**Steel workbench with a locking two-drawer cabinet**

**Who needs it and why**
- Home mechanics with an unheated garage. They want a solid place to work, and a lockable place for tools.

**Volume**
- 1,000 a year.

**Size and room**
- Fits a floor bay of 1,800 x 900 mm, key in the lock included.
- Clear work surface of at least 1,400 x 650 mm, 800 to 950 mm above the floor.
- Small parts must not roll off the back or the ends: raised edges of at least 40 mm there. The front stays clear for long work.
- Knee room beside the cabinet, open at the front: 600 mm wide, 700 mm high, 500 mm deep.

**Loads**
- 600 kg spread evenly on the top, with 5 mm of sag at most.
- 250 N pushed sideways at the work surface.
- 150 N pushed outward against a raised edge.
- 800 N from a foot on any low part that invites one.

**Drawers**
- Each carries 25 kg and opens at least 280 mm.
- Floor inside at least 500 x 300 mm. One takes tools 60 mm high, the other 85 mm.
- With both drawers full and open and the top empty, the bench stands by itself.
- One key locks both, and comes out locked or unlocked. A locked drawer holds against a 300 N pull.

**Floor and surroundings**
- Uneven concrete: at least 30 mm of height adjustment at each corner, possible with the bench loaded.
- Damp air, oil and knocks from tools.

**Delivery**
- Two adults put it together with hand tools.
- No piece over 50 kg; the whole bench under 110 kg.

# The design

**What the loads ask of the frame**

600 kg is 5.9 kN. The bench weighs about 0.9 kN and full drawers add 0.5 kN, so 7.3 kN reaches the floor. On uneven concrete two diagonal feet can carry nearly all of it, so I size each leg and foot for 3.6 kN. The sag limit of 5 mm and the 50 kg lift decide the top.

**A thin top with ribs**

A bare 2.5 mm sheet across 732 mm would sag about 14 mm even with clamped edges. Folded aprons let the edges turn, and then a plain sheet needs about 7 mm, which makes the top over 80 kg. So I keep 2.5 mm and put five crosswise hat sections of 2 mm steel under it. Between their webs the sheet spans 281 mm and sags 0.3 mm.

The long aprons carry the ribs to the legs. Each is 60 mm deep with a 30 mm return. Taken as a channel with 30 mm flanges (I = 159,000 mm⁴), pinned at the inner leg bolts 1,446 mm apart and carrying 2.7 kN, it sags 3.2 mm. Ribs, sheet and the full cabinet with its drawers open bring the total to about 4.4 mm. Apron stress is then about 120 MPa.

Each rib drops in between the returns, and a tab at each end laps under them. The tabs are the most stressed place: I estimate 190 MPa, still to be tested. S235 would leave little margin for an estimate, so top and ribs are S355.

The raised edges are flat 2.5 mm plates clamped between apron and leg. Folding them up from the top would leave no sheet there for the aprons. They stand 54 mm high. At a free end, 150 N bends a strip about 54 mm wide: 150 x 54 / 56 mm³ = 144 MPa, against 235.

**Legs without a bar at the knees**

A square tube leg needs rivet nuts or welded plates before it can be bolted to the top. A folded angle, 87 mm each way, has two flat faces that bolt straight on. Returns of 20 mm turn its raw edges inward.

A front brace would block the knees, so the bolted corners resist sideways push. Each flange has four M8 bolts, 43 mm apart across and 30 mm down. If two feet take the whole 250 N, one corner sees 125 N x 0.83 m = 104 N m, or about 1 kN a bolt. At a friction of 0.15 that takes 6.7 kN of preload, which 0.2 x 6.7 kN x 8 mm = 11 N m gives, on top of the locking nut's own drag.

Low braces join the legs at the ends and the back. They invite a foot. On the rear one, 800 N x 1,446 mm / 4 over a modulus of 1,815 mm³ gives 160 MPa in 30 x 30 x 2 mm tube of S235.

**Feet that turn under load**

A one-piece foot screwed into a fixed nut has to grind its disc round on the concrete. Instead the M10 stem passes through a plain hole in a 6 mm foot plate, with a nut and a wide washer on each side. The lower nut lifts the corner while the disc stands still. At 1.8 kN a foot this takes about 0.2 x 1.8 kN x 10 mm = 3.6 N m. The stem gives 46 mm before the upper nut loses full thread.

**Tied to the wall**

With both full drawers open and the top empty, a free bench tips at about 200 N pushed toward the front, or 470 N leaned on a drawer. So the two rearmost bolts at each end also hold a wall bracket, an angle of 2 mm steel. It reaches 10 mm behind the leg, as far as the foot discs do.

The buyer has to drill the wall, and choose 8 mm screws that suit it. Each bracket has an upright slot with 46 mm of travel. With the hole drilled as far below the slot's upper end as the corner was raised, the slot follows the foot over its whole range, once the screw is loosened.

If one bracket takes the whole 250 N, 17 mm from its bend, a strip about 39 mm wide sees 250 x 17 / 26 mm³ = 163 MPa, against 235. Even 800 N leaned on an open drawer pulls less, about 140 N.

**Hanging the cabinet**

A cabinet on the floor would need levelling of its own. I hang it from two ribs, and set the rib pitch at 333 mm so that their webs stand where the hangers need them. The cabinet slides in from the front onto the hangers' toes, so nobody holds it up while the bolts go in. One hanger is joggled by 4 mm and springs to the cabinet's real width.

**Drawers that come nearly right out**

On plain folded runners a drawer pulled out 280 mm keeps only 101 mm of its 354 mm tray inside, as it starts 27 mm behind the cabinet's front. With 30 kg of drawer and tools, the front edge of the runners would press with 294 N x 177 / 101 = 515 N. Bought ball slides, 350 mm long with 330 mm of travel and rated 45 kg a pair, take such loads on rolling balls. They want 12.7 to 13.5 mm at each side; I draw 13.3 mm, which powder brings to 13.1.

The front folds out and down into a full-width pull. An aluminium trim slides over its edge and is shut in by two snap-in acetal caps, so nothing is glued.

**One key, two drawers**

Two cylinders would need two turns, and the slides fill the space beside the trays. So one bought cylinder turns a 5 mm rod that runs over the upper drawer to the back. There a crank of 9 mm radius lifts a bar 8.2 mm, and its two hooks rise into windows behind the trays. When locked, the crank stands 5 degrees past its top, so pushing on the bar doesn't turn it back. A 300 N pull bends the hook's 10 x 2 mm arm to about 90 MPa.

**Making a thousand a year**

Press dies would not pay at this number. Nearly every steel piece is laser cut and, where it isn't flat, folded on a press brake. That asks for one inside radius per sheet, reliefs where bends meet, and 15 mm laps for spot welds. Cabinet and trays are 1.2 mm DC01, fronts 1.5 mm. Braces are sawn tube. The rod is bent wire, the trim is sawn from an extrusion and the caps are moulded.

Frame, cabinet and drawers are powder coated after their last weld. The lock's moving pieces are zinc plated, because powder would wear off and eat their play. Slides, lock, feet, rivets and bolts are bought.

**Order of assembly**

In the shop, ribs are welded under the top and foot plates into the legs. In the cabinet, floor and slide supports go in first. The roof closes the box, so it is plug welded from outside. After coating come the lock guide and bar, rod, cylinder and slides, and last the drawers with their trims.

The buyer bolts on the raised edges, then the legs with their feet, the braces and the wall brackets, then the hangers. The cabinet slides in with its drawers and is bolted, and the bench is levelled and screwed to the wall.

**Check against the brief**

- Floor bay: met, 1,660 x 789 mm over the wall brackets and the keys on their ring.
- Work surface: met, 1,590 x 732 mm, at 860 to 906 mm.
- Raised edges: met, 54 mm high; 144 MPa at 150 N.
- Knee room: met, about 735 mm wide, 798 high and 700 deep.
- 600 kg on the top: sag met by calculation at about 4.4 mm; strength at the rib tabs to be tested. The foot plates, estimated at 150 MPa, also need a test.
- Sideways push: met by calculation, about 1 kN a bolt. Toward the front, with both full drawers open and the top empty, it is met only with the brackets screwed to the wall: 170 N m / 0.86 m, or about 200 N, tips a free bench.
- Foot on a brace: met, 160 MPa at worst.
- Drawer opening: met, 330 mm. Drawer load: the slides are rated 45 kg a pair; their supports and the hangers are to be tested.
- Drawer room: met, 571 x 351 mm, about 73 and 98 mm high.
- Standing with both drawers open: met by estimate. The tools pull forward with 80 N m, and the bench holds back with about 250. There is no interlock, so about 470 N leaned on an open drawer lifts the rear feet of a bench that isn't screwed to the wall. The wall brackets prevent this.
- Lock: one key, withdrawn at both ends of its turn: met. The hook is strong enough for 300 N; welds and rivets behind it are to be tested.
- Levelling: met, 46 mm.
- Damp, oil and knocks from tools: to be tested on coated pieces. Powder hardly reaches the inside of the open brace tubes, so they need galvanised tube or cavity wax, which isn't in the model yet.
- Delivery: met; the top weighs about 40 kg, the whole about 93 kg.

Two more points remain. Scatter in the folded sheets can take the slides' side space to 12.6 or 13.7 mm, and then the thin walls must spring by 0.1 to 0.2 mm. That is outside what the slides take, so it stays open: the folds need a closer tolerance before release. The lock is a dead bolt: it doesn't catch a drawer that is pushed shut after the key was turned.

design.py (build123d, millimetres) builds the pieces and their assembly, and ends with product, the parts list, where each made piece names the folder of its shop programs. Its other words: bodies: what moves as one, the first standing still; joins: how the copies of a body hold; joints: a tree, each at 0 in the pose drawn; after: joints that move first; holds_by: the pair that keeps a setting, or hand, or load; loose: taken away before the rest moves; loops: pins that close a linkage; order: each copy with the way it comes from, and how far; show: about six seconds of the product at work; set: formed after fitting; comes_out: pulls right out; slack: loose by nature, but captive; along: threaded on before the wire is fixed; in_place: wound, tied or threaded where it sits; carries: the load of its use; yearly: how many are made in a year; spec: the ratings, loads, sizes and flows of such a product; turn: leaves its place by turning. Part 1 of 2:

FILE: design.py
"""Steel workbench with a locking two-drawer cabinet. Its length runs along y, and the drawers open toward +x."""
from math import cos, isclose, radians, sin, tan

from build123d import *


# Sheet and fasteners
HEAVY, MEDIUM, LIGHT = 2.5, 2, 1.2  # top, lips and legs; braces, stiffeners, hangers, lock bar and guide; cabinet and trays
FRONT_T, PLATE = 1.5, 6  # drawer fronts; foot plates
LAP, HEM, GAP = 15, 8, 0.2  # spot-welding flanges; folded rims; fit-up of a seam
BOLT_HOLE, STEM_HOLE, RIVET_HOLE = 9, 11, 4.3  # ISO 273 M8 and M10; 4 mm rivet, with room for the powder
WELD_NUT_H, WELD_NUT_HOLE = 6.5, 10.5  # DIN 929 M8
RIVET_NUT_HOLE, RIVET_NUT_HEAD, RIVET_NUT_L = 11.2, 12.4, 12  # M8 with a small countersunk head, with room for the powder
WASHER_T, FOOT_WASHER_T, FOOT_NUT_H = 1.6, 2.5, 8.4

# Bench
LENGTH, DEPTH, HEIGHT = 1600, 740, 860
APRON, LIP, LIP_R = 60, 54, 10
APRON_RETURN = 30
FRONT, BACK, END = DEPTH / 2 - HEAVY, -DEPTH / 2 + 2 * HEAVY, LENGTH / 2 - 2 * HEAVY  # faces of the aprons
LEG, LEG_RETURN, LEG_Z = 87, 20, 26
BOLT_IN, BOLT_DOWN = (34, 77), (15, 45)  # from a leg's corner; from the work surface
BACK_BOLTS = (-430, -145, 145, 430)  # along the back lip
BRACE, BRACE_R, BRACE_Z, BRACE_NOTCH = 30, 4, 283, 40
BRACE_IN = 21  # from a leg's corner to the middle of the mitre
FOOT_D, FOOT_IN, DOME_D, DOME_TOP_D = 98, 39, 68, 32
STEM_D, STEM_PITCH, STEM_Z, STEM_TOP = 10, 1.5, 15, 90
TIE_GAP, TIE_L, TIE_W, TIE_H = FOOT_D / 2 - FOOT_IN, 48, 30, 90  # wall brackets: from leg to wall, along the end, along the wall, height
TIE_SCREW, TIE_SLOT = 18, 46  # from the leg's face; the travel of the feet

# Cabinet: x from its front, y from its middle, z from its underside
CAB_W, CAB_D, CAB_H = 660, 420, 263
STILE, RAIL, SILL_RETURN, RAIL_Z = 30, 32, 27, 257
OPENING, ROOF_Z = CAB_W - 2 * STILE, RAIL_Z + LIGHT
WALL_Y, WALL_X = CAB_W / 2 - LIGHT, -CAB_D + LIGHT  # insides of the sides and the back
WELD_HOLE, WELD_Z = 6, 249  # plug welds into the roof's flanges
SIDE_WELDS, BACK_WELDS = range(-385, -STILE, 80), (-280, -200, -120, 120, 200, 280)
HANGER_W, HANGER_BOLTS = 240, (-35, 35)
HANGER_TOE, HANGER_H, HAT_BOLTS = 25, 310, (-90, 90)
JOGGLE, JOGGLE_Z, LUG, LUG_H, LUG_Z, SLANT = 4, 155, 20, 60, 70, tan(radians(20))  # of the right hanger
HANGER_HOLE, CAB_GAP = 10, 1.5  # ISO 273 M8 coarse; room under the stiffeners
HAT_W, HAT_H, HAT_L, HAT_TAB, HATS = 52, APRON + MEDIUM, 668, 20, 5  # crosswise stiffeners, of which two carry the hangers
HAT_PITCH = (CAB_W + MEDIUM + JOGGLE) / 2
CAB_Y, CAB_Z = CAB_W / 2 - 2 * HAT_PITCH - HAT_W / 2, HEIGHT - HAT_H - CAB_GAP - CAB_H
HAT_BOLT_Z = HEIGHT - APRON / 2 - CAB_Z

# Drawers: x from a tray's front, z from its rim
SHALLOW, DEEP, DRAWER_GAP, RECESS = 75, 100, 5, 27
FLOORS = (RAIL + DEEP + 2 * DRAWER_GAP, RAIL + DRAWER_GAP)
RIMS = (FLOORS[0] + SHALLOW, FLOORS[1] + DEEP)
PULL_W, PULL_OUT, PULL_Z = 592, 24, -22
TRIM_H, TRIM_T, TRIM_BEAD, TRIM_LIP = 22, 1.2, 3, 6
TRIM_HOOK, TRIM_PLAY, TIP_PLAY, GROOVE_H = 8, 0.5, 0.6, 10
CAP_H, CAP_T, CAP_JAW = 15, 1.2, 5
FORK_T, FORK_H, TONGUE_L, ARM_L, BARB, BARB_L, CAP_PLAY = 1.5, 5, 8, 14, 0.8, 3, 0.3
TRIM_FACE, TRIM_BACK, CAP_BACK = FORK_T + TRIM_T, -FRONT_T - TRIM_T, -FRONT_T - GAP - FORK_T
TRIM_L = PULL_W - CAP_PLAY  # sawn short, so that the caps seat on the pull
SLIDE_L, SLIDE_H, TRAVEL = 350, 45, 330  # standard 45 mm ball slide
SIDE_SPACE = 13.3  # 13.1 when coated, the middle of the 12.7 to 13.5 that the slide takes
SLIDE_X, SLIDE_Z, WALL_RIVETS, TRAY_RIVETS = -179, -40, (-128, 128), (-144, 144)
TRAY_W, TRAY_D = OPENING - 2 * SIDE_SPACE, 354
SUPPORT_W, SUPPORT_H, SUPPORT_Z = 36, 200, sum(RIMS) / 2 + SLIDE_Z

# Lock
LOCK_Z, LOCK_FACE = RAIL_Z - RAIL / 2, 6
LOCK_D, LOCK_FLATS, LOCK_L, PLUG_D = 19, 16, 30, 13  # standard 19 mm double-D cylinder
CLIP_L, CLIP_W, CLIP_T, CLIP_BOW = 32, 25, 0.8, 0.8  # its bow is 1.5 when free
KEY_X, KEY_HEAD, KEY_BLADE, KEY_EYE = 30, 20, 28, 5
RING_R, RING_WIRE, RING_HANG = 7, 1.2, 22
ROD_D, ROD_R, ROD_X, ROD_L, ROD_FLAT = 5, 7.5, -32, 384, 14
THROW, JOG_AT, PAST_CENTRE, KEY_TURN = 9, 360, 5, 90  # locked, the crank stands just past its top
PIN_Z = THROW * sin(radians(PAST_CENTRE))
LIFT = THROW - PIN_Z
BRACKET_X, BRACKET_W, BRACKET_H, BRACKET_FOOT, BRACKET_RIVETS = -387, 46, 25, 16, (-14, 14)
GUIDE_X, GUIDE_W, GUIDE_D, GUIDE_H, GUIDE_RIVETS = WALL_X + LIGHT, 44, 14, 252, (86, 240)
BAR_Y, BAR_Z, BAR_TOE, BAR_PLAY = THROW, 3, 19, 0.5
FOLD_Z, FOLD_H, HEAD_W, HEAD_RIM = 215, 30, 28, 2.5  # the bar's head, and the fold that carries it
HOOK_H, NOSE_H, NOSE_L, NOSE_LEAD, HOOK_PLAY, CATCH_PLAY = 10, 8.5, 6, 1, 2.5, 3
STRIKER_W, STRIKER_BAR, WINDOW_L, WINDOW_W = 40, 5, 15, 12
BAR_X, BAR_W = GUIDE_X + (GUIDE_D - MEDIUM) / 2, GUIDE_D - MEDIUM - 2 * BAR_PLAY
HOOKS = [floor - MEDIUM - HOOK_PLAY - LIFT for floor in FLOORS]  # upper edges of their arms, when open

FROM_X, FROM_Y, FROM_Z = [tuple(Align.MIN if i == k else Align.CENTER for i in range(3)) for k in range(3)]


def folded(plane, length, t, *points, corners=0):
    """A folded sheet, centred on plane. One face runs through the points, the metal lies to their left, inside radii are t."""
    p = [Vector(q) for q in points]
    with BuildPart() as sheet:
        with BuildSketch(plane):
            with BuildLine():
                pen = p[0]
                for before, corner, after in zip(p, p[1:], p[2:]):
                    u, v = (corner - before).normalized(), (after - corner).normalized()
                    setback = (2 * t if u.cross(v).Z > 0 else t) * tan(radians(u.get_angle(v) / 2))
                    if pen != corner - u * setback:  # a hem has no flat between its corners
                        Line(pen, corner - u * setback)
                    pen = TangentArc(corner - u * setback, corner + v * setback, tangent=u) @ 1
                Line(pen, p[-1])
                offset(amount=t, side=Side.LEFT)
            make_face()
        extrude(amount=length / 2, both=True)
        if corners:
            fillet(sheet.edges().filter_by(lambda edge: isclose(edge.length, t)), corners)
    return sheet.part


def both_sides(*points):
    """A symmetric section from its right half."""
    return [(-u, v) for u, v in reversed(points)] + list(points)


def leg_bolts(span):
    return [side * (span / 2 - u) for side in (-1, 1) for u in BOLT_IN]


def apron_holes(span, between=()):
    return [(u, -v) for u in leg_bolts(span) for v in BOLT_DOWN] + [(u, -APRON / 2) for u in between]


def make_top():  # its corners are relieved for the bends
    with BuildPart() as top:
        add(folded(Plane.XZ, 2 * END - 4 * HEAVY, HEAVY, (FRONT - APRON_RETURN, -APRON), (FRONT, -APRON), (FRONT, 0),
                   (BACK, 0), (BACK, -APRON), (BACK + APRON_RETURN, -APRON)))
        add(folded(Plane.YZ.offset((FRONT + BACK) / 2), FRONT - BACK - 4 * HEAVY, HEAVY, (END, -APRON), (END, 0), (-END, 0), (-END, -APRON)))
        for plane, reach, holes in ((Plane.XZ, END, apron_holes(DEPTH, [0])), (Plane.XZ, -END, apron_holes(DEPTH, [0])),
                                    (Plane.YZ, FRONT, apron_holes(LENGTH)), (Plane.YZ, BACK, apron_holes(LENGTH, BACK_BOLTS))):
            with BuildSketch(plane), Locations(holes):
                Circle(BOLT_HOLE / 2)
            extrude(amount=reach, mode=Mode.SUBTRACT)
    return top.part


def make_stiffener():  # it drops in between the returns, and the tabs of its crown lap onto them
    brim, middle = -HEAVY - MEDIUM, (FRONT + BACK) / 2
    with BuildPart() as hat:
        add(folded(Plane.YZ.offset(middle), HAT_L, MEDIUM, *both_sides((HAT_W / 2, -HAT_H), (HAT_W / 2, brim), (HAT_W / 2 + MEDIUM + LAP, brim))))
        with BuildSketch(Plane.XY.offset(-HAT_H)), Locations((middle, 0)):
            RectangleRounded(HAT_L + 2 * HAT_TAB, HAT_W - 4 * MEDIUM, 4)
        extrude(amount=MEDIUM)
        with BuildSketch(Plane.XZ), Locations([(FRONT - CAB_D / 2 + u, -APRON / 2) for u in HAT_BOLTS]):
            Circle(WELD_NUT_HOLE / 2)
        extrude(amount=HAT_W / 2, mode=Mode.SUBTRACT)
    return hat.part


def lip(span, between):
    with BuildPart() as plate:
        with BuildSketch() as outline:
            with Locations((0, (LIP - APRON) / 2)):
                Rectangle(span - 4 * HEAVY, LIP + APRON)
            fillet(outline.vertices().group_by(Axis.Y)[-1], LIP_R)
            with Locations(apron_holes(span, between)):
                Circle(BOLT_HOLE / 2, mode=Mode.SUBTRACT)
        extrude(amount=HEAVY)
    return plate.part


def make_end_lip():
    return lip(DEPTH, [0])


def make_back_lip():
    return lip(LENGTH, BACK_BOLTS)


def leg(*braced):
    """An angle with two returns. At the apron, and at the brace of each braced flange, a flat tab takes the return's place."""
    root = LEG - 2 * HEAVY
    with BuildPart() as angle:
        add(folded(Plane.XY.offset((HEIGHT + LEG_Z) / 2), HEIGHT - LEG_Z, HEAVY, (LEG_RETURN, LEG), (0, LEG), (0, 0), (LEG, 0), (LEG, LEG_RETURN)))
        for flange, inward in ((Plane.XZ, (0, 1, 0)), (Plane.YZ, (1, 0, 0))):
            tabs, rows = [(HEIGHT - (APRON - HEAVY) / 2, APRON - HEAVY)], [HEIGHT - v for v in BOLT_DOWN]
            reliefs = [HEIGHT - APRON + HEAVY / 2]  # slots beside the tabs keep the bends from tearing
            if flange in braced:
                tabs.append((BRACE_Z, BRACE_NOTCH - 2 * HEAVY))
                rows.append(BRACE_Z)
                reliefs += [BRACE_Z + side * (BRACE_NOTCH - HEAVY) / 2 for side in (-1, 1)]
            for z, high in tabs:
                with BuildSketch(flange), Locations((LEG, z)):
                    Rectangle(4 * HEAVY, high + 2 * HEAVY)
                extrude(amount=LEG_RETURN, dir=inward, mode=Mode.SUBTRACT)
                with BuildSketch(flange), Locations((root, z)):
                    RectangleRounded(4 * HEAVY, high, 2)
                extrude(amount=HEAVY, dir=inward)
            with BuildSketch(flange):
                with Locations([(u, z) for u in BOLT_IN for z in rows]):
                    Circle(BOLT_HOLE / 2)
                with Locations([(root, z) for z in reliefs]):
                    Circle(HEAVY / 2)
            extrude(amount=HEAVY, dir=inward, mode=Mode.SUBTRACT)
    return angle.part


def make_left_leg():
    return leg(Plane.YZ)


def make_right_leg():
    return leg(Plane.XZ)


def make_rear_leg():
    return leg(Plane.XZ, Plane.YZ)


def make_foot_plate():
    near, far = HEAVY + GAP, LEG - HEAVY - GAP
    with BuildPart() as plate:
        with BuildSketch() as outline:
            Polygon((near, near), (far, near), (far, LEG_RETURN), (LEG_RETURN, far), (near, far), align=None)
            fillet(outline.vertices(), 3)
            with Locations((FOOT_IN, FOOT_IN)):
                Circle(STEM_HOLE / 2, mode=Mode.SUBTRACT)
        extrude(amount=PLATE)
    return plate.part


def brace(span):
    """A square tube, mitred to pass the next brace, with holes for rivet nuts in its outer wall."""
    end = span / 2 - BRACE_IN
    with BuildPart() as tube:
        with BuildSketch(Plane.YZ), Locations((BRACE / 2, 0)):
            RectangleRounded(BRACE, BRACE, BRACE_R)
            RectangleRounded(BRACE - 2 * MEDIUM, BRACE - 2 * MEDIUM, BRACE_R - MEDIUM, mode=Mode.SUBTRACT)
        extrude(amount=span / 2, both=True)
        with BuildSketch():
            Polygon(*both_sides((end + BRACE / 2, 0), (end - BRACE / 2, BRACE)), align=None)
        extrude(amount=BRACE, both=True, mode=Mode.INTERSECT)
        with Locations([Plane.XZ * Pos(u, 0) for u in leg_bolts(span)]):
            CounterSinkHole(RIVET_NUT_HOLE / 2, RIVET_NUT_HEAD / 2, MEDIUM, 90)
    return tube.part


def make_end_brace():
    return brace(DEPTH)


def make_rear_brace():
    return brace(LENGTH)


def make_wall_bracket():
    """The rearmost bolts of an end hold it to the leg. Its slot follows the feet, and turned over it fits the other end."""
    with BuildPart() as bracket:
        add(folded(Plane.XY, TIE_H, MEDIUM, (-TIE_GAP, TIE_W), (-TIE_GAP, 0), (TIE_L, 0), corners=5))
        with BuildSketch(Plane.XZ), Locations([(BOLT_IN[0], APRON / 2 - v) for v in BOLT_DOWN]):
            Circle(BOLT_HOLE / 2)
        extrude(amount=-MEDIUM, mode=Mode.SUBTRACT)
        with BuildSketch(Plane.YZ.offset(-TIE_GAP)), Locations((TIE_SCREW, 0)):
            SlotCenterToCenter(TIE_SLOT, BOLT_HOLE, rotation=90)
        extrude(amount=MEDIUM, mode=Mode.SUBTRACT)
    return bracket.part


def hanger(*upright):
    """Bolted to a stiffener's web; the cabinet slides in on its toe."""
    with BuildPart() as plate:
        add(folded(Plane.YZ, HANGER_W, MEDIUM, (HANGER_TOE, 0), (0, 0), *upright, corners=5))
        with BuildSketch(Plane.XZ), Locations([(u, CAB_H / 2) for u in HANGER_BOLTS] + [(u, HAT_BOLT_Z) for u in HAT_BOLTS]):
            Circle(HANGER_HOLE / 2)
        extrude(amount=MEDIUM + JOGGLE, mode=Mode.SUBTRACT)
    return plate.part


def make_hanger():
    return hanger((0, HANGER_H))


def make_joggled_hanger():
    """It stands off the cabinet's upper edge, so it springs to the cabinet's width. A flare leads in, and a lug stops where the holes meet."""
    with BuildPart() as plate:
        add(hanger((0, JOGGLE_Z), (-JOGGLE, JOGGLE_Z + JOGGLE / SLANT), (-JOGGLE, HANGER_H)))
        mouth, stop = -HANGER_W / 2 - LUG / 2, CAB_D / 2 + GAP
        add(folded(Plane.XY.offset(LUG_Z), LUG_H, MEDIUM, (stop, LUG), (stop, 0), (mouth, 0), (mouth - LUG, -LUG * SLANT), corners=5))
    return plate.part


def make_cabinet_shell():
    """Back and sides in one, folded in at the front to form the stiles."""
    outer, inner, bend = CAB_W / 2, OPENING / 2, 2 * LIGHT
    with BuildPart() as shell:
        add(folded(Plane.XY.offset((CAB_H + bend) / 2), CAB_H - bend, LIGHT, (-STILE, inner), (0, inner), (0, outer), (-CAB_D, outer),
                   (-CAB_D, -outer), (0, -outer), (0, -inner), (-STILE, -inner)))
        with BuildSketch(Plane.YZ):  # the stiles slope down to the lock rail and stand on the sill
            Polygon(*both_sides((inner + bend, RAIL_Z), (outer - bend, CAB_H)), align=None)
            Rectangle(CAB_W - 2 * bend, 2 * RAIL)
        extrude(amount=-STILE, mode=Mode.SUBTRACT)
        Box(2 * bend, CAB_W, 2 * RAIL, mode=Mode.SUBTRACT)
        with BuildSketch(Plane.XZ), Locations([(u - CAB_D / 2, CAB_H / 2) for u in HANGER_BOLTS]):
            Circle(WELD_NUT_HOLE / 2)
        extrude(amount=outer, both=True, mode=Mode.SUBTRACT)
        with Locations(Plane.YZ * Pos(0, ROOF_Z / 2)), GridLocations(*GUIDE_RIVETS, 2, 2):
            Hole(RIVET_HOLE / 2)
        with Locations([wall * Pos(u, WELD_Z) for wall, row in ((Plane.XZ, SIDE_WELDS), (Plane.YZ, BACK_WELDS)) for u in row]):
            Hole(WELD_HOLE / 2)  # welded shut from outside and dressed flush
    return shell.part


def make_cabinet_floor():  # a pan that ends behind the stiles, with a flange to each wall
    back, front = WALL_X + 2 * LIGHT, -STILE - 2 * GAP
    with BuildPart() as pan:
        add(folded(Plane.XZ, 2 * WALL_Y - 4 * LIGHT, LIGHT, (WALL_X, LAP), (WALL_X, 0), (front, 0)))
        add(folded(Plane.YZ.offset((back + front) / 2), front - back, LIGHT, *both_sides((WALL_Y, 0), (WALL_Y, LAP))))
        with Locations(Plane.YZ.offset(WALL_X) * Pos(0, ROOF_Z / 2)), GridLocations(*GUIDE_RIVETS, 2, 2):
            Hole(RIVET_HOLE / 2 + 0.5, LAP)
    return pan.part


def make_cabinet_roof():  # the same pan upside down, with holes for the rod's bracket
    with BuildPart() as roof:
        add(make_cabinet_floor(), rotation=(180, 0, 0))
        with Locations([(BRACKET_X + BRACKET_FOOT / 2, y) for y in BRACKET_RIVETS]):
            Hole(RIVET_HOLE / 2)
    return roof.part


def make_sill():  # its lower flange laps under the floor
    return folded(Plane.XZ, 2 * WALL_Y, LIGHT, (-STILE - LAP, -LIGHT), (0, -LIGHT), (0, RAIL), (-SILL_RETURN, RAIL))


def make_lock_rail():  # its upper flange laps under the roof
    with BuildPart() as rail:
        add(folded(Plane.XZ, OPENING, LIGHT, (-LAP, -RAIL / 2), (0, -RAIL / 2), (0, RAIL / 2), (-STILE - LAP, RAIL / 2)))
        with BuildSketch(Plane.YZ):  # double-D hole for a 19 mm cylinder
            Circle(LOCK_D / 2 + 0.2)
            Rectangle(LOCK_FLATS + 0.4, RAIL, mode=Mode.INTERSECT)
        extrude(amount=-LIGHT, mode=Mode.SUBTRACT)
    return rail.part


def make_slide_support():
    brim = STILE - 2 * LIGHT
    with BuildPart() as hat:
        add(folded(Plane.XY, SUPPORT_H, LIGHT, *both_sides((SUPPORT_W / 2, 0), (SUPPORT_W / 2, brim), (SUPPORT_W / 2 + LAP, brim))))
        with BuildSketch(Plane.XZ), Locations([(0, rim + SLIDE_Z - SUPPORT_Z) for rim in RIMS]):
            Circle(RIVET_HOLE / 2)
        extrude(amount=-LIGHT, mode=Mode.SUBTRACT)
    return hat.part


def tray(high):  # floor and sides in one, with rims hemmed inward
    side, hem = TRAY_W / 2, 4 * LIGHT
    with BuildPart() as trough:
        add(folded(Plane.YZ.offset(-TRAY_D / 2), TRAY_D - 4 * LIGHT, LIGHT,
                   *both_sides((side, -high), (side, 0), (side - hem, 0), (side - hem, -HEM))))
        with BuildSketch(Plane.XZ), Locations([(SLIDE_X + u, SLIDE_Z) for u in TRAY_RIVETS]):
            Circle(RIVET_HOLE / 2)
        extrude(amount=side, both=True, mode=Mode.SUBTRACT)
    return trough.part


def make_shallow_tray():
    return tray(SHALLOW)


def make_deep_tray():
    return tray(DEEP)


def tray_end(high):
    """The same wall closes a tray at front and back. Its rim is hemmed outward, and stands above the pull."""
    side, floor, bend = TRAY_W / 2 - LIGHT, LIGHT - high, 2 * LIGHT
    low, top = floor + bend, -HEM - bend
    with BuildPart() as wall:  # three flanges are spot welded into the tray
        add(folded(Plane.XZ, 2 * (side - bend), LIGHT, (-LAP, floor), (0, floor), (0, -LIGHT), (bend, -LIGHT), (bend, -HEM)))
        add(folded(Plane.XY.offset((low + top) / 2), top - low, LIGHT, (-LAP, -side), (0, -side), (0, side), (-LAP, side)))
    return wall.part


def make_shallow_tray_end():
    return tray_end(SHALLOW)


def make_deep_tray_end():
    return tray_end(DEEP)


def drawer_front(high):
    """Folded out and down at the top to form the pull, and under the tray at the bottom."""
    top, tip = PULL_Z + TRIM_H / 2 - TRIM_T, PULL_Z - TRIM_H / 2 + TRIM_T + TIP_PLAY
    with BuildPart() as front:
        add(folded(Plane.XZ, PULL_W, FRONT_T, (PULL_OUT, tip), (PULL_OUT, top), (0, top), (0, -high), (-LAP, -high), corners=2))
        with BuildSketch(Plane.YZ.offset(PULL_OUT)), Locations((0, PULL_Z)), GridLocations(PULL_W - 2 * ARM_L + BARB_L, 0, 2, 1):
            Rectangle(BARB_L + 2 * CAP_PLAY, FORK_H + 2 * TIP_PLAY)  # for the barbs of the end caps
        extrude(amount=-FRONT_T, mode=Mode.SUBTRACT)
    return front.part


def make_shallow_front():
    return drawer_front(SHALLOW)


def make_deep_front():
    return drawer_front(DEEP)


def trim_outline():
    """A face with two beads, a lip on top of the pull, a groove for the caps, and a deep hook behind the pull: it slides on from the end."""
    edge, inner, bead, hook = TRIM_H / 2, TRIM_H / 2 - TRIM_T, TRIM_FACE + 1, TRIM_HOOK - TRIM_H / 2
    return [(TRIM_BACK, -edge), (bead, -edge), (bead, TRIM_BEAD - edge), (TRIM_FACE, TRIM_BEAD - edge), (TRIM_FACE, edge - TRIM_BEAD),
            (bead, edge - TRIM_BEAD), (bead, edge), (-TRIM_LIP, edge), (-TRIM_LIP, inner), (TRIM_PLAY, inner),
            (TRIM_PLAY, GROOVE_H / 2), (FORK_T, GROOVE_H / 2), (FORK_T, -GROOVE_H / 2), (TRIM_PLAY, -GROOVE_H / 2),
            (TRIM_PLAY, -inner), (-FRONT_T, -inner), (-FRONT_T, hook), (TRIM_BACK, hook)]


def make_pull_trim():
    with BuildPart() as trim:
        with BuildSketch() as section:
            Polygon(*trim_outline(), align=None)
            fillet(section.vertices(), 0.4)
        extrude(amount=TRIM_L / 2, both=True)
    return trim.part

def make_end_cap():
    """It stops the trim's end, and its hood holds the trim's face to the pull. Its fork straddles the pull and snaps into the window."""
    face, catch = TRIM_FACE + CAP_T, BARB_L - ARM_L
    with BuildPart() as cap:
        with BuildSketch(), Locations((FORK_T, 0)):
            Rectangle(FORK_T - CAP_BACK, CAP_T, align=(Align.MAX, Align.MIN))
        extrude(amount=TRIM_H / 2, both=True, taper=0.5)
        with BuildSketch() as hood:
            Polygon((face, -CAP_JAW), (face, CAP_T), (0, CAP_T), (0, 0), (TRIM_FACE, 0), (TRIM_FACE, -CAP_JAW), align=None)
            fillet(hood.vertices().sort_by_distance((face, CAP_T))[0], 0.8)
        extrude(amount=CAP_H / 2, both=True, taper=0.5)
        with BuildSketch():  # a tongue in the trim's groove, and a barbed arm behind the pull, each with a lead-in
            Polygon((0, GAP), (0, 2 - TONGUE_L), (GAP, -TONGUE_L), (FORK_T - GAP, -TONGUE_L), (FORK_T, 2 - TONGUE_L), (FORK_T, GAP), align=None)
            Polygon((CAP_BACK, GAP), (CAP_BACK, -ARM_L), (-FRONT_T - GAP, -ARM_L), (BARB - FRONT_T, catch - 1), (BARB - FRONT_T, catch),
                    (-FRONT_T, catch), (-FRONT_T - GAP, GAP), align=None)
        extrude(amount=FORK_H / 2, both=True, taper=0.5)
    return cap.part


def make_striker():  # it laps under the tray, so a pull on a locked drawer stays in the floor's plane
    with BuildPart() as striker:
        with BuildSketch():
            with Locations((2 * LAP, 0)):
                RectangleRounded(2 * LAP + WINDOW_L + STRIKER_BAR, STRIKER_W, 4, align=(Align.MAX, Align.CENTER))
            RectangleRounded(WINDOW_L, WINDOW_W, 1, align=(Align.MAX, Align.CENTER), mode=Mode.SUBTRACT)
        extrude(amount=-MEDIUM)
    return striker.part

def make_lock_guide():  # a hat over the bar, which hands a pull to the flanges of floor and roof
    crown, flank = GUIDE_W / 2, GUIDE_D - MEDIUM
    with BuildPart() as guide:
        add(folded(Plane.YX.offset(-ROOF_Z / 2), GUIDE_H, MEDIUM, *both_sides((crown, flank), (crown + flank, 0), (crown + flank + LAP, 0))))
        with BuildSketch(Plane.YZ):
            with Locations([(BAR_Y, z + (LIFT - HOOK_H) / 2) for z in HOOKS]):
                Rectangle(MEDIUM + 2 * BAR_PLAY, HOOK_H + LIFT + 2 * HOOK_PLAY)
            with Locations((THROW / 2, RAIL_Z)):  # the crank swings in this notch
                RectangleRounded(THROW + 2 * ROD_D, RAIL + 2 * ROD_D, 2)
            with Locations((0, ROOF_Z / 2)), GridLocations(*GUIDE_RIVETS, 2, 2):
                SlotCenterToCenter(1, RIVET_HOLE)
        extrude(amount=GUIDE_D, mode=Mode.SUBTRACT)
    return guide.part


def make_lock_bar():
    """It stands edge-on to the pull. The crank runs in the slot of its head, and lifts both hooks into the strikers."""
    front, side, bottom = BAR_W / 2, MEDIUM / 2, BAR_Z + MEDIUM
    low, high, top = FOLD_Z - FOLD_H / 2, FOLD_Z + FOLD_H / 2, LOCK_Z + PIN_Z + ROD_D / 2 + HEAD_RIM
    catch = -RECESS - TRAY_D - WINDOW_L + CATCH_PLAY - BAR_X
    with BuildPart() as bar:
        add(folded(Plane.YZ, BAR_W, MEDIUM, (-side, low), (-side, bottom), (-BAR_TOE, bottom)))
        add(folded(Plane.XY.offset(FOLD_Z), FOLD_H, MEDIUM, (front, -BAR_TOE), (front, side), (-front, side)))
        with BuildSketch(Plane.XZ), Locations((front, low - side)):  # bend relief
            SlotCenterToCenter(4 * MEDIUM, MEDIUM)
        extrude(amount=side, both=True, mode=Mode.SUBTRACT)
        with BuildSketch(Plane.YZ.offset(front)) as head:
            Polygon((-BAR_TOE, high), (-2 * MEDIUM, high), (-2 * MEDIUM, high + MEDIUM), (HEAD_W - BAR_TOE, high + MEDIUM),
                    (HEAD_W - BAR_TOE, top), (-BAR_TOE, top), align=None)
            fillet(head.vertices().group_by(Axis.Y)[-1], 2)
            with Locations((-THROW / 2, LOCK_Z + PIN_Z - BAR_PLAY / 2)):
                SlotCenterToCenter(THROW + 3, ROD_D + BAR_PLAY, mode=Mode.SUBTRACT)
        extrude(amount=-MEDIUM)
        with BuildSketch(Plane.XZ) as hooks:
            with Locations([(0, z) for z in HOOKS]):
                Polygon((0, 0), (0, -HOOK_H), (catch + NOSE_L, -HOOK_H), (catch + NOSE_L, NOSE_H), (catch + NOSE_LEAD, NOSE_H),
                        (catch, NOSE_H - 2 * NOSE_LEAD), (catch, 0), align=None)
            fillet(hooks.vertices(), 1)
        extrude(amount=side, both=True)
    return bar.part


def make_lock_rod():  # flattened for the plug at one end, cranked at the other
    with BuildPart() as rod:
        with BuildLine():
            FilletPolyline((-ROD_FLAT - 1.2 * ROD_D, 0), (-JOG_AT, 0), (-JOG_AT - THROW, THROW), (-ROD_L, THROW), radius=ROD_R)
        with BuildSketch(Plane.YZ.offset(-ROD_FLAT - 1.2 * ROD_D)) as wire:
            Circle(ROD_D / 2)
        sweep()
        with BuildSketch(Plane.YZ.offset(-ROD_FLAT)) as flat:
            Rectangle(0.4 * ROD_D, 1.96 * ROD_D, rotation=-PAST_CENTRE)
        extrude(amount=ROD_FLAT)
        loft([wire.sketch, flat.sketch])
    return rod.part


def make_rod_bracket():  # the rod's flat passes through the keyhole
    with BuildPart() as bracket:
        add(folded(Plane.XZ, BRACKET_W, LIGHT, (BRACKET_FOOT, 0), (0, 0), (0, -BRACKET_H)))
        with Locations([(BRACKET_FOOT / 2, y) for y in BRACKET_RIVETS]):
            Hole(RIVET_HOLE / 2)
        with BuildSketch(Plane.YZ), Locations((0, -RAIL / 2)):
            Circle(ROD_D / 2 + 0.2)
            SlotCenterToCenter(1.5 * ROD_D, ROD_D - 1, rotation=90)
        extrude(amount=LIGHT, mode=Mode.SUBTRACT)
    return bracket.part


# Bought parts
def hexagon(flats, high, bore=0):
    with BuildPart() as nut:
        Cylinder(flats / 2 / cos(radians(30)) + 0.1, high, align=FROM_Z)
        chamfer(nut.edges().filter_by(GeomType.CIRCLE), flats / 14)
        with BuildSketch():
            RegularPolygon(flats / 2, 6, major_radius=False)
        extrude(amount=high, mode=Mode.INTERSECT)
        if bore:
            Hole(bore / 2)
    return nut.part


def washer(bore, outside, t):
    with BuildPart() as ring:
        Cylinder(outside / 2, t, align=FROM_Z)
        Hole(bore / 2)
    return ring.part


def button_head(length):  # ISO 7380 M8
    with BuildPart() as bolt:
        with BuildSketch(Plane.XZ):
            with BuildLine():
                Polyline((2.9, 4.4), (0, 4.4), (0, -length), (4, -length), (4, 0), (7, 0), (7, 0.7))
                RadiusArc((7, 0.7), (2.9, 4.4), -8)
            make_face()
        revolve(axis=Axis.Z)
        with BuildSketch(Plane.XY.offset(4.4)):
            RegularPolygon(2.5, 6, major_radius=False)
        extrude(amount=-2.6, mode=Mode.SUBTRACT)
    return bolt.part


def make_long_bolt():
    return button_head(20)


def make_short_bolt():
    return button_head(16)


def make_frame_nut():  # ISO 7040 M8
    with BuildPart() as nut:
        add(hexagon(13, 6.8, 8))
        add(washer(8, 12, 9.2))
    return nut.part


def make_hanger_bolt():  # ISO 4017 M8 x 16
    with BuildPart() as bolt:
        add(hexagon(13, 5.3))
        Cylinder(4, 16, rotation=(180, 0, 0), align=FROM_Z)
    return bolt.part


def make_washer():  # ISO 7089 M8
    return washer(8.4, 16, WASHER_T)


def make_foot_washer():  # ISO 7093 M10
    return washer(10.5, 30, FOOT_WASHER_T)


def make_weld_nut():  # DIN 929 M8; its collar centres it in the hole
    with BuildPart() as nut:
        add(hexagon(14, WELD_NUT_H, 8))
        add(washer(8, WELD_NUT_HOLE - 0.15, WELD_NUT_H + 0.5))
    return nut.part


def make_rivet_nut():  # M8, as set
    shank, head, bulge = RIVET_NUT_HOLE / 2, RIVET_NUT_HEAD / 2, RIVET_NUT_HOLE / 2 + 1.5
    with BuildPart() as nut:
        with BuildSketch(Plane.XZ):
            Polygon((4, 0), (4, -RIVET_NUT_L), (shank, -RIVET_NUT_L), (shank, -2 * MEDIUM), (bulge, -2 * MEDIUM), (bulge, -MEDIUM),
                    (shank, -MEDIUM), (shank, shank - head), (head, 0), align=None)
        revolve(axis=Axis.Z)
    return nut.part


def make_jam_nut():  # ISO 4032 M10
    return hexagon(16, FOOT_NUT_H, STEM_D)


def make_levelling_nut():  # a 16 mm spanner turns it under the foot plate, while the foot stands still
    return make_jam_nut()


def blind_rivet(grip):  # ISO 15979, 4 mm, as set
    with BuildPart() as rivet:
        with BuildSketch(Plane.XZ):
            Polygon((1.1, 1.3), (1.1, -grip - 3), (2.7, -grip - 3), (2.7, -grip), (2, -grip), (2, 0), (4, 0), (3, 1), align=None)
        revolve(axis=Axis.Z)
    return rivet.part


def make_rivet():
    return blind_rivet(2 * LIGHT)


def make_guide_rivet():
    return blind_rivet(2 * LIGHT + MEDIUM)


def make_levelling_foot():
    base, crown = DOME_D / 2, DOME_TOP_D / 2
    with BuildPart() as foot:
        with BuildSketch(Plane.XZ) as section:
            Polygon((0, STEM_Z - HEAVY), (crown - 1, STEM_Z - HEAVY), (base - 1, 0), (FOOT_D / 2, 0), (FOOT_D / 2, HEAVY), (base, HEAVY),
                    (crown, STEM_Z), (STEM_D / 2, STEM_Z), (STEM_D / 2, STEM_TOP), (0, STEM_TOP), align=None)
            fillet(section.vertices().filter_by_position(Axis.X, STEM_D, base), 6)
            fillet(section.vertices().group_by(Axis.X)[-1], 1)
        revolve(axis=Axis.Z)
        chamfer(foot.edges().sort_by(Axis.Z)[-1], 1)
    return foot.part


def slide_member(start, end, high, grooves, holes, slots=()):  # balls, stops, detent and release lever are left out
    """A rail from y = start to end, with grooves (from y, deep, high), holes (places, diameter) and the places of slotted holes."""
    with BuildPart() as rail:
        with Locations((0, start)):
            Box(SLIDE_L, end - start, high, align=FROM_Y)
        for y, deep, tall in grooves:
            with Locations((0, y)):
                Box(SLIDE_L, deep, tall, align=FROM_Y, mode=Mode.SUBTRACT)
        with BuildSketch(Plane.XZ):
            for places, d in holes:
                with Locations([(u, 0) for u in places]):
                    Circle(d / 2)
            for u in slots:
                with Locations((u, 0)):
                    SlotOverall(2 * RIVET_HOLE, RIVET_HOLE)
        extrude(amount=-SIDE_SPACE, mode=Mode.SUBTRACT)
    return rail.part


def make_outer_slide():
    return slide_member(0, 10, SLIDE_H, [(LIGHT, SIDE_SPACE, 42)], [(WALL_RIVETS[1:], RIVET_HOLE)], WALL_RIVETS[:1])


def make_middle_slide():
    return slide_member(1.3, 11, 41.8, [(0, 4, 20), (5.2, SIDE_SPACE, 24.2)], [(WALL_RIVETS, 12)])


def make_inner_slide():
    return slide_member(5.3, SIDE_SPACE, 24, [(0, SIDE_SPACE - LIGHT, 21)], [(WALL_RIVETS, 12), (TRAY_RIVETS, RIVET_HOLE)])


def clip_room():
    """What the clip's fork takes up behind the rail."""
    with BuildPart() as fork:
        with BuildSketch(Plane.YZ.offset(-LIGHT)):
            RectangleRounded(CLIP_L, CLIP_W, 2)
            with Locations((-LOCK_FLATS / 2, 0)):
                Rectangle(2 * LOCK_FLATS, LOCK_FLATS, mode=Mode.SUBTRACT)
        extrude(amount=-CLIP_T - CLIP_BOW)
    return fork.part


def make_lock_clip():  # a bowed fork of spring steel: its ends press on the rail, its middle in the lock's grooves
    with BuildPart() as clip:
        with BuildSketch(Plane.XY.shift_origin((-LIGHT, 0))):
            with BuildLine():
                ThreePointArc((0, -CLIP_L / 2), (-CLIP_BOW, 0), (0, CLIP_L / 2))
                offset(amount=CLIP_T, side=Side.LEFT)
            make_face()
        extrude(amount=CLIP_W, both=True)
        add(clip_room(), mode=Mode.INTERSECT)
    return clip.part


def make_lock_body():
    with BuildPart() as body:
        with BuildSketch(Plane.YZ):
            Circle(12.5)
        extrude(amount=LOCK_FACE - 2)
        chamfer(body.edges().sort_by(Axis.X)[-1], 2.5)
        with BuildSketch(Plane.YZ):
            Circle(LOCK_D / 2)
            Rectangle(LOCK_FLATS, LOCK_D, mode=Mode.INTERSECT)
        extrude(amount=-LOCK_L)
        add(clip_room(), mode=Mode.SUBTRACT)  # grooves
        with Locations(Plane.YZ):
            Hole(PLUG_D / 2 + 0.05)
    return body.part


def make_lock_plug():
    with BuildPart() as plug:
        with BuildSketch(Plane.YZ.offset(LOCK_FACE)):
            Circle(PLUG_D / 2)
        extrude(amount=ROD_X - LOCK_FACE)
        chamfer(plug.edges().sort_by(Axis.X)[-1], 0.8)
        with BuildSketch(Plane.YZ.offset(-LOCK_L - 0.1)):
            Circle(PLUG_D / 2 + 1)
        extrude(amount=-ROD_FLAT)
        with Locations((KEY_X - KEY_HEAD - KEY_BLADE, 0)):
            Box(KEY_BLADE, 8.1, 2.1, align=FROM_X, mode=Mode.SUBTRACT)
        with BuildSketch(Plane.YZ.offset(ROD_X)):  # socket for the rod's flat
            Rectangle(0.4 * ROD_D + 0.4, 2 * ROD_D + 0.4)
        extrude(amount=-ROD_FLAT, mode=Mode.SUBTRACT)
    return plug.part


def make_key_blade():
    with BuildPart() as blade:
        with BuildSketch(), Locations((-KEY_HEAD, 0)):
            Polygon((0, 0), (0, 4), (-8, 4), (-11, 2.5), (-14, 3.5), (-17, 2.5), (-20, 4), (-24, 4), (-KEY_BLADE, 1), (-KEY_BLADE, 0), align=None)
        extrude(amount=1, both=True)
        mirror(about=Plane.XZ)
    return blade.part


def make_key_head():
    with BuildPart() as head:
        with BuildSketch() as outline:
            Polygon((4.5, -8), (4.5, 8), (-KEY_HEAD, 12), (-KEY_HEAD, -12), align=None)
            fillet(outline.vertices(), 4)
        extrude(amount=2, both=True)
        fillet(head.edges().filter_by(Plane.XY), 0.8)
        Hole(KEY_EYE / 2)
    return head.part


def make_key_ring():
    with BuildPart() as ring:
        Torus(RING_R, RING_WIRE / 2, rotation=(0, 90, 0))
    return ring.part


# Places
X, Y, Z = Vector(1, 0, 0), Vector(0, 1, 0), Vector(0, 0, 1)


def facing(way, out, along, z):
    """A place on an upright face that looks toward way and stands so far out from the middle."""
    return Plane(way * out + Z.cross(way) * along + Z * z, x_dir=Z.cross(way), z_dir=way).location


FACES = [(-Y, LENGTH / 2, DEPTH), (Y, LENGTH / 2, DEPTH), (-X, DEPTH / 2, LENGTH), (X, DEPTH / 2, LENGTH)]
BOLTS = []  # stage of assembly, way, side of the middle, place of the head, grip
for way, out, span in FACES:
    for u, v in apron_holes(span):
        tie = MEDIUM if u * way.Y == DEPTH / 2 - BOLT_IN[0] else 0  # the rearmost bolts at the ends also hold the wall brackets
        BOLTS.append(("corners", way, u > 0, facing(way, out + tie, u, HEIGHT + v), (2 if way == X else 3) * HEAVY + tie))
for (way, out, _), between in zip(FACES, ([0], [0], BACK_BOLTS)):
    BOLTS += [("lips", way, u > 0, facing(way, out - HEAVY, u, HEIGHT - APRON / 2), 2 * HEAVY) for u in between]
LONG_BOLTS = sum(grip > 2 * HEAVY for *_, grip in BOLTS)  # the first ones, through leg, lip and apron
BRACE_BOLTS = [facing(way, out, u, BRACE_Z) for way, out, span in FACES[:3] for u in leg_bolts(span)]
CORNERS = [Location((x * DEPTH / 2, y * LENGTH / 2, 0), (0, 0, turn)) for x, y, turn in ((1, -1, 90), (1, 1, 180), (-1, -1, 0), (-1, 1, 270))]
FEET = [corner * Pos(FOOT_IN, FOOT_IN) for corner in CORNERS]
CABINET = Pos(FRONT, CAB_Y, CAB_Z)
MIDDLE = CABINET * Pos(-CAB_D / 2, 0)
HANGER_PLACES = [(MIDDLE * facing(way, CAB_W / 2 + MEDIUM, u, CAB_H / 2), MEDIUM + LIGHT) for way in (-Y, Y) for u in HANGER_BOLTS]
HANGER_PLACES += [(MIDDLE * facing(-Y, CAB_W / 2 + MEDIUM - row * HAT_PITCH, u, HAT_BOLT_Z), 2 * MEDIUM) for row in (0, 2) for u in HAT_BOLTS]
DRAWERS = [CABINET * Pos(-RECESS, 0, rim) for rim in RIMS]
TRAY_ENDS = [Location(), Location((-TRAY_D, 0, 0), (0, 0, 180))]
SLIDES = [drawer * Pos(SLIDE_X, 0, SLIDE_Z) * Rot(turn, 0, 0) * Pos(0, -OPENING / 2) for drawer in DRAWERS for turn in (0, 180)]
RIVETS = [slide * facing(way, out, u, 0) for way, out, row in ((Y, LIGHT, WALL_RIVETS), (-Y, LIGHT - SIDE_SPACE, TRAY_RIVETS))
          for slide in SLIDES for u in row]  # all their heads lie inside the slides
RIVETS += [CABINET * Pos(BRACKET_X + BRACKET_FOOT / 2, y, ROOF_Z) for y in BRACKET_RIVETS]
BACK_RIVETS = [CABINET * facing(-X, CAB_D, 0, ROOF_Z / 2) * place for place in GridLocations(*GUIDE_RIVETS, 2, 2)]
PULLS = [drawer * Location((PULL_OUT, 0, PULL_Z), (90, 0, 0)) for drawer in DRAWERS]
LOCK = CABINET * Pos(0, 0, LOCK_Z)
CRANK = LOCK * Rot(PAST_CENTRE, 0, 0)
KEY = LOCK * Pos(KEY_X, 0)
RING = KEY * Pos(0, -RING_R * cos(radians(RING_HANG)), -RING_R * sin(radians(RING_HANG)))
KEYS = [KEY, RING * Plane(Z * (RING_WIRE - RING_R - KEY_EYE / 2), x_dir=Z, z_dir=Y).location]

if __name__ == "__main__":
    def copies(piece, places):
        return [place * piece for place in places]

    assembly = Compound(children=[
        *copies(make_stiffener(), [Pos(0, (k - HATS // 2) * HAT_PITCH, HEIGHT) for k in range(HATS)]),  # Stiffener
        *copies(make_end_lip(), [facing(way, END, 0, HEIGHT) for way in (-Y, Y)]),  # End lip
        facing(-X, -BACK, 0, HEIGHT) * make_back_lip(),  # Back lip-1
        CORNERS[0] * make_left_leg(),  # Left leg-1
        CORNERS[1] * make_right_leg(),  # Right leg-1
        *copies(make_rear_leg(), CORNERS[2:]),  # Rear leg
        *copies(make_end_brace(), [Rot(0, 0, turn) * Pos(0, HEAVY - LENGTH / 2, BRACE_Z) for turn in (0, 180)]),  # End brace
        Location((HEAVY - DEPTH / 2, 0, BRACE_Z), (0, 0, -90)) * make_rear_brace(),  # Rear brace-1
        *copies(make_wall_bracket(), [Location((-DEPTH / 2, side * LENGTH / 2, HEIGHT - APRON / 2), (turn, 0, 0))
                                      for side, turn in ((-1, 180), (1, 0))]),  # Wall bracket
        *copies(make_long_bolt(), [place for *_, place, _ in BOLTS[:LONG_BOLTS]]),  # Long bolt
        *copies(make_short_bolt(), [place for *_, place, _ in BOLTS[LONG_BOLTS:]] + BRACE_BOLTS),  # Short bolt
        *copies(make_frame_nut(), [place * Location((0, 0, -grip), (180, 0, 0)) for *_, place, grip in BOLTS]),  # Frame nut
        *copies(make_rivet_nut(), [place * Pos(0, 0, -HEAVY) for place in BRACE_BOLTS]),  # Rivet nut
        *copies(make_foot_plate(), [corner * Pos(0, 0, LEG_Z) for corner in CORNERS]),  # Foot plate
        *copies(make_levelling_foot(), FEET),  # Levelling foot
        *copies(make_levelling_nut(), [foot * Pos(0, 0, LEG_Z - FOOT_WASHER_T - FOOT_NUT_H) for foot in FEET]),  # Levelling nut
        *copies(make_foot_washer(), [foot * Pos(0, 0, LEG_Z + z) for z in (PLATE, -FOOT_WASHER_T) for foot in FEET]),  # Foot washer
        *copies(make_jam_nut(), [foot * Pos(0, 0, LEG_Z + PLATE + FOOT_WASHER_T) for foot in FEET]),  # Jam nut
        MIDDLE * Pos(0, -CAB_W / 2) * make_hanger(),  # Hanger-1
        MIDDLE * Location((0, CAB_W / 2, 0), (0, 0, 180)) * make_joggled_hanger(),  # Joggled hanger-1
        *copies(make_washer(), [place for place, _ in HANGER_PLACES]),  # Washer
        *copies(make_hanger_bolt(), [place * Pos(0, 0, WASHER_T) for place, _ in HANGER_PLACES]),  # Hanger bolt
        *copies(make_weld_nut(), [place * Pos(0, 0, -grip - WELD_NUT_H) for place, grip in HANGER_PLACES]),  # Weld nut
        CABINET * make_cabinet_shell(),  # Cabinet shell-1
        CABINET * make_cabinet_floor(),  # Cabinet floor-1
        CABINET * Pos(0, 0, ROOF_Z) * make_cabinet_roof(),  # Cabinet roof-1
        CABINET * make_sill(),  # Sill-1
        LOCK * make_lock_rail(),  # Lock rail-1
        *copies(make_slide_support(), [CABINET * Location((SLIDE_X - RECESS + u, 0, SUPPORT_Z), (0, 0, turn)) * Pos(0, OPENING / 2)
                                       for turn in (180, 0) for u in WALL_RIVETS]),  # Slide support
        *copies(make_outer_slide(), SLIDES),  # Outer slide
        *copies(make_middle_slide(), SLIDES),  # Middle slide
        *copies(make_inner_slide(), SLIDES),  # Inner slide
        *copies(make_rivet(), RIVETS),  # Rivet
        DRAWERS[0] * make_shallow_tray(),  # Shallow tray-1
        DRAWERS[1] * make_deep_tray(),  # Deep tray-1
        *copies(make_shallow_tray_end(), [DRAWERS[0] * end for end in TRAY_ENDS]),  # Shallow tray end
        *copies(make_deep_tray_end(), [DRAWERS[1] * end for end in TRAY_ENDS]),  # Deep tray end
        DRAWERS[0] * make_shallow_front(),  # Shallow front-1
        DRAWERS[1] * make_deep_front(),  # Deep front-1

        *copies(make_pull_trim(), PULLS),  # Pull trim
        *copies(make_end_cap(), [pull * Rot(turn, 0, 0) * Pos(0, PULL_W / 2) for pull in PULLS for turn in (90, -90)]),  # End cap
        *copies(make_striker(), [CABINET * Pos(-RECESS - TRAY_D, BAR_Y, floor) for floor in FLOORS]),  # Striker
        CABINET * Pos(GUIDE_X, 0) * make_lock_guide(),  # Lock guide-1
        *copies(make_guide_rivet(), BACK_RIVETS),  # Guide rivet
        CABINET * Pos(BAR_X, BAR_Y) * make_lock_bar(),  # Lock bar-1
        CRANK * Pos(ROD_X, 0) * make_lock_rod(),  # Lock rod-1
        CABINET * Pos(BRACKET_X, 0, RAIL_Z) * make_rod_bracket(),  # Rod bracket-1
        LOCK * make_lock_body(),  # Lock body-1
        LOCK * make_lock_plug(),  # Lock plug-1
        LOCK * make_lock_clip(),  # Lock clip-1
        *copies(make_key_blade(), KEYS),  # Key blade
        *copies(make_key_head(), KEYS),  # Key head
        RING * make_key_ring(),  # Key ring-1
        Pos(0, 0, HEIGHT) * make_top(),  # Top-1
    ])


def made(material, finish, *pieces):
    return {name: {"folder": name.lower().replace(" ", "_"), "material": material, "finish": finish} for name in pieces}


def bought(name, material="steel", finish="zinc steel"):
    return {"bought": name, "material": material, "finish": finish}


def thread(male, d, pitch, end, start=(0, 0, 0)):
    return {"threads": [{"male": male, "d": d, "pitch": pitch, "from": start, "to": end}]}


def named(piece, *numbers):
    return [f"{piece}-{k}" for k in numbers]


def put(names, *path):
    """A step of assembly; the path leads from the place outward."""
    step = {"put": [names] if isinstance(names, str) else names}
    if len(path) == 1:
        return step | {"from": path[0].normalized(), "travel": path[0].length}
    return step | {"path": path} if path else step


def bolt_up(stage):
    steps = []
    for way, _, _ in FACES:
        for side, inward in ((False, Z.cross(way)), (True, way.cross(Z))):
            if numbers := [k for k, bolt in enumerate(BOLTS, 1) if bolt[:3] == (stage, way, side)]:
                bolts = [f"Long bolt-{k}" if k <= LONG_BOLTS else f"Short bolt-{k - LONG_BOLTS}" for k in numbers]
                steps += [put(bolts, way * 25), put(named("Frame nut", *numbers), way * -45, inward * 20, Z * -70, inward * 80)]
    return steps


def brace_bolts(k):
    first = len(BOLTS) - LONG_BOLTS + 4 * k + 1
    return put(named("Short bolt", *range(first, first + 4)), FACES[k][0] * 25)


def hanger_bolts(way, *numbers):
    return [put(named(piece, *numbers), way * 50) for piece in ("Washer", "Hanger bolt")]

def drawn(level, out):
    """A drawer that stands so far out: the slides' middle members go half the way."""
    return {f"{level} {part}": out / 2 for part in ("left runner", "right runner", "drawer")}


GREY, BLACK = "#b0b3b0 paint", "#0e0f0f paint"
LEGS = ["Left leg-1", "Right leg-1", "Rear leg-1", "Rear leg-2"]
BRACES = ["End brace-1", "End brace-2", "Rear brace-1"]
BOXES = [(1, "upper", "Shallow"), (2, "lower", "Deep")]
BALL_SLIDE = bought("ball-bearing drawer slide 45 x 350, travel 330, release lever, hold-in detent 25 N, 45 kg a pair")
CYLINDER = bought("tool chest lock 19 x 30 with a socket for the rod, quarter turn, key withdrawn at both ends", "zinc", "chrome")
LOCK_KEY = "key with a moulded head, supplied with the lock"
PER_MM = 360 / STEM_PITCH  # degrees on a foot's thread

product = {
    "name": "Steel workbench with a locking two-drawer cabinet",
    "yearly": 1000,
    "pieces": {
        **made("structural steel S355", GREY, "Top", "Stiffener"),  # all S355 sheet is the folding grade S355MC
        **made("mild steel S235", GREY, "End lip", "Back lip"),
        **made("structural steel S355", BLACK, "Left leg", "Right leg", "Rear leg"),
        **made("mild steel S235", BLACK, "Foot plate", "End brace", "Rear brace", "Wall bracket", "Hanger", "Joggled hanger", "Striker"),
        **made("steel DC01", BLACK, "Cabinet shell", "Cabinet floor", "Cabinet roof", "Sill", "Lock rail", "Slide support",
               "Shallow tray", "Deep tray", "Shallow tray end", "Deep tray end", "Shallow front", "Deep front"),
        **made("mild steel S235", "zinc steel", "Lock bar", "Lock guide"),
        **made("structural steel S355", "zinc steel", "Lock rod"),
        **made("steel DC01", "zinc steel", "Rod bracket"),
        **made("aluminium 6063-T6", "aluminium", "Pull trim"),
        **made("acetal (POM)", "black plastic", "End cap"),
        "Long bolt": {"bought": "ISO7380 M8x20", "finish": "zinc steel"},
        "Short bolt": {"bought": "ISO7380 M8x16", "finish": "zinc steel"},
        "Frame nut": {"bought": "ISO7040 M8"},
        "Hanger bolt": bought("hexagon bolt M8 x 16 with a locking patch, DIN 267-28") | thread(True, 8, 1.25, Z * -16),
        "Washer": {"bought": "ISO7089 M8"},
        "Jam nut": {"bought": "ISO4032 M10"},
        "Levelling nut": {"bought": "ISO4032 M10"},
        "Rivet": bought("blind rivet 4 x 6, ISO 15979") | {"set": True},
        "Guide rivet": bought("blind rivet 4 x 8, ISO 15979") | {"set": True},
        "Foot washer": bought("large washer M10, ISO 7093"),
        "Weld nut": bought("weld nut M8, DIN 929", finish="steel") | thread(False, 8, 1.25, Z * WELD_NUT_H),
        "Rivet nut": bought("blind rivet nut M8, knurled, small countersunk head") | {"set": True}
        | thread(False, 8, 1.25, Z * -RIVET_NUT_L, Z * -2 * MEDIUM),
        "Levelling foot": bought("levelling foot M10, pressed steel disc 98, 5 kN")
        | thread(True, STEM_D, STEM_PITCH, Z * STEM_TOP, Z * STEM_Z),
        "Outer slide": BALL_SLIDE,
        "Middle slide": BALL_SLIDE | {"grams": 160},
        "Inner slide": BALL_SLIDE,
        "Lock body": CYLINDER,
        "Lock plug": CYLINDER,
        "Lock clip": bought("bowed retaining clip for a 19 mm lock, panels 1.2 to 1.6", "spring steel"),
        "Key blade": bought(LOCK_KEY, "brass", "nickel"),
        "Key head": bought(LOCK_KEY, "PP", "black plastic"),
        "Key ring": bought("split key ring 15", finish="nickel"),
    },
    "bodies": {
        "frame": ["Top-1"],
        "plug": ["Lock plug-1", "Lock rod-1"],
        "key": ["Key blade-1", "Key head-1", "Key ring-1"],
        "spare key": ["Key blade-2", "Key head-2"],
        "lock bar": ["Lock bar-1"],
    },
    # laps are spot welded, nuts projection welded; foot plates, the stiffeners' tabs, the cabinet's front seams and its roof are MIG welded
    "joins": [
        *[[hat, "Top-1", "weld"] for hat in named("Stiffener", *range(1, HATS + 1))],
        *[[nut, hat, "weld"] for nut, hat in zip(named("Weld nut", 5, 6, 7, 8), named("Stiffener", 1, 1, 3, 3))],
        *[[piece, "Cabinet shell-1", "weld"] for piece in
          ["Cabinet floor-1", "Cabinet roof-1", "Sill-1", "Lock rail-1", *named("Slide support", 1, 2, 3, 4), *named("Weld nut", 1, 2, 3, 4)]],
        ["Sill-1", "Cabinet floor-1", "weld"],
        ["Lock rail-1", "Cabinet roof-1", "weld"],
        ["Lock clip-1", "Lock body-1", "clamp"],
        ["Key ring-1", "Key head-1", "linked"],
    ],
    "joints": [
        {"name": "key", "type": "hinge", "on": "frame", "moves": "plug", "at": LOCK.position, "axis": X, "range": [0, KEY_TURN],
         "holds_by": ["Lock body-1", "Lock plug-1"]},  # by the wafers; 0 is open, and at both ends the bar's weight keeps it on its stop
        {"name": "key out", "type": "slide", "on": "plug", "moves": "key", "at": LOCK.position, "axis": X, "range": [0, TRAVEL], "loose": True},
        {"name": "spare key", "type": "hinge", "on": "key", "moves": "spare key", "at": RING.position, "axis": X,
         "range": [-KEY_TURN, 0], "slack": True},
        {"name": "lock bar", "type": "slide", "on": "frame", "moves": "lock bar", "at": (CABINET * Pos(BAR_X, BAR_Y, CAB_H / 2)).position,
         "axis": Z, "range": [0, LIFT]},
    ],
    "loops": [{"between": ["lock bar", "plug"], "type": "slot", "axis": X, "along": Y,
               "at": (CRANK * Pos(BAR_X + (BAR_W - MEDIUM) / 2, THROW)).position}],
    "order": [],
    "show": [
        {"move": drawn("lower", TRAVEL), "seconds": 1.3},
        {"move": {"key out": TRAVEL / 2}, "seconds": 0.5},
        {"move": drawn("upper", TRAVEL / 2), "seconds": 1},
        {"move": drawn("upper", 0) | drawn("lower", 0), "seconds": 1.4},
        {"move": {"key out": 0}, "seconds": 0.5},
        {"move": {"key": KEY_TURN, "spare key": -KEY_TURN}, "seconds": 0.7},
        {"move": {"key": 0, "spare key": 0}, "seconds": 0.7},
    ],
    "carries": [{"on": ["Top-1"], "newtons": 7120}, {"on": ["Shallow tray-1"], "newtons": 300}, {"on": ["Deep tray-1"], "newtons": 300}],
    "spec": {"size": [LENGTH + 2 * TIE_W, None, HEIGHT + LIP], "work": [{"drive": "key", "by": "finger", "out": "lock bar", "travel": 8}],
             "loads": [{"on": "Rear brace-1", "newtons": 1000, "way": -Z}]},
}

for k, (name, foot) in enumerate(zip(LEGS, FEET), 1):  # each leg with its foot
    stem = {"at": foot.position + Z * LEG_Z, "axis": Z}
    screw, off = stem | {"type": "screw", "pitch": STEM_PITCH, "comes_out": True}, (STEM_TOP - LEG_Z - PLATE) * PER_MM
    product["bodies"] |= {f"foot {k}": [f"Levelling foot-{k}"], f"levelling nut {k}": [f"Levelling nut-{k}"], f"jam nut {k}": [f"Jam nut-{k}"]}
    product["joins"] += [[f"Foot plate-{k}", name, "weld"]]
    product["joints"] += [
        stem | {"name": f"levelling nut {k}", "type": "hinge", "on": "frame", "moves": f"levelling nut {k}",
                "after": {f"jam nut {k}": 360}, "holds_by": [f"Levelling nut-{k}", f"Foot washer-{k + 4}"]},
        screw | {"name": f"foot {k}", "on": f"levelling nut {k}", "moves": f"foot {k}", "range": [(STEM_Z - STEM_TOP) * PER_MM, 0],
                 "after": {f"jam nut {k}": off}, "holds_by": [f"Jam nut-{k}", f"Foot washer-{k}"]},
        screw | {"name": f"jam nut {k}", "on": f"foot {k}", "moves": f"jam nut {k}", "range": [0, off]}]
    product["order"] += [
        {"group": f"foot {k}", "steps": [put(f"Levelling foot-{k}"), put(f"Levelling nut-{k}", Z * STEM_TOP),
                                         put(f"Foot washer-{k + 4}", Z * STEM_TOP)]},
        {"group": f"leg {k}", "steps": [put(f"Foot plate-{k}"), put(name, Z * 20), put(f"@foot {k}", Z * -STEM_TOP),
                                        put(f"Foot washer-{k}", Z * STEM_TOP), put(f"Jam nut-{k}", Z * STEM_TOP)]}]

for k, name in enumerate(BRACES):  # each brace with its rivet nuts
    nuts = named("Rivet nut", *range(4 * k + 1, 4 * k + 5))
    product["joins"] += [[nut, name, "crimp"] for nut in nuts]
    product["order"] += [{"group": f"brace {k + 1}", "steps": [put(name), put(nuts, FACES[k][0] * 20)]}]
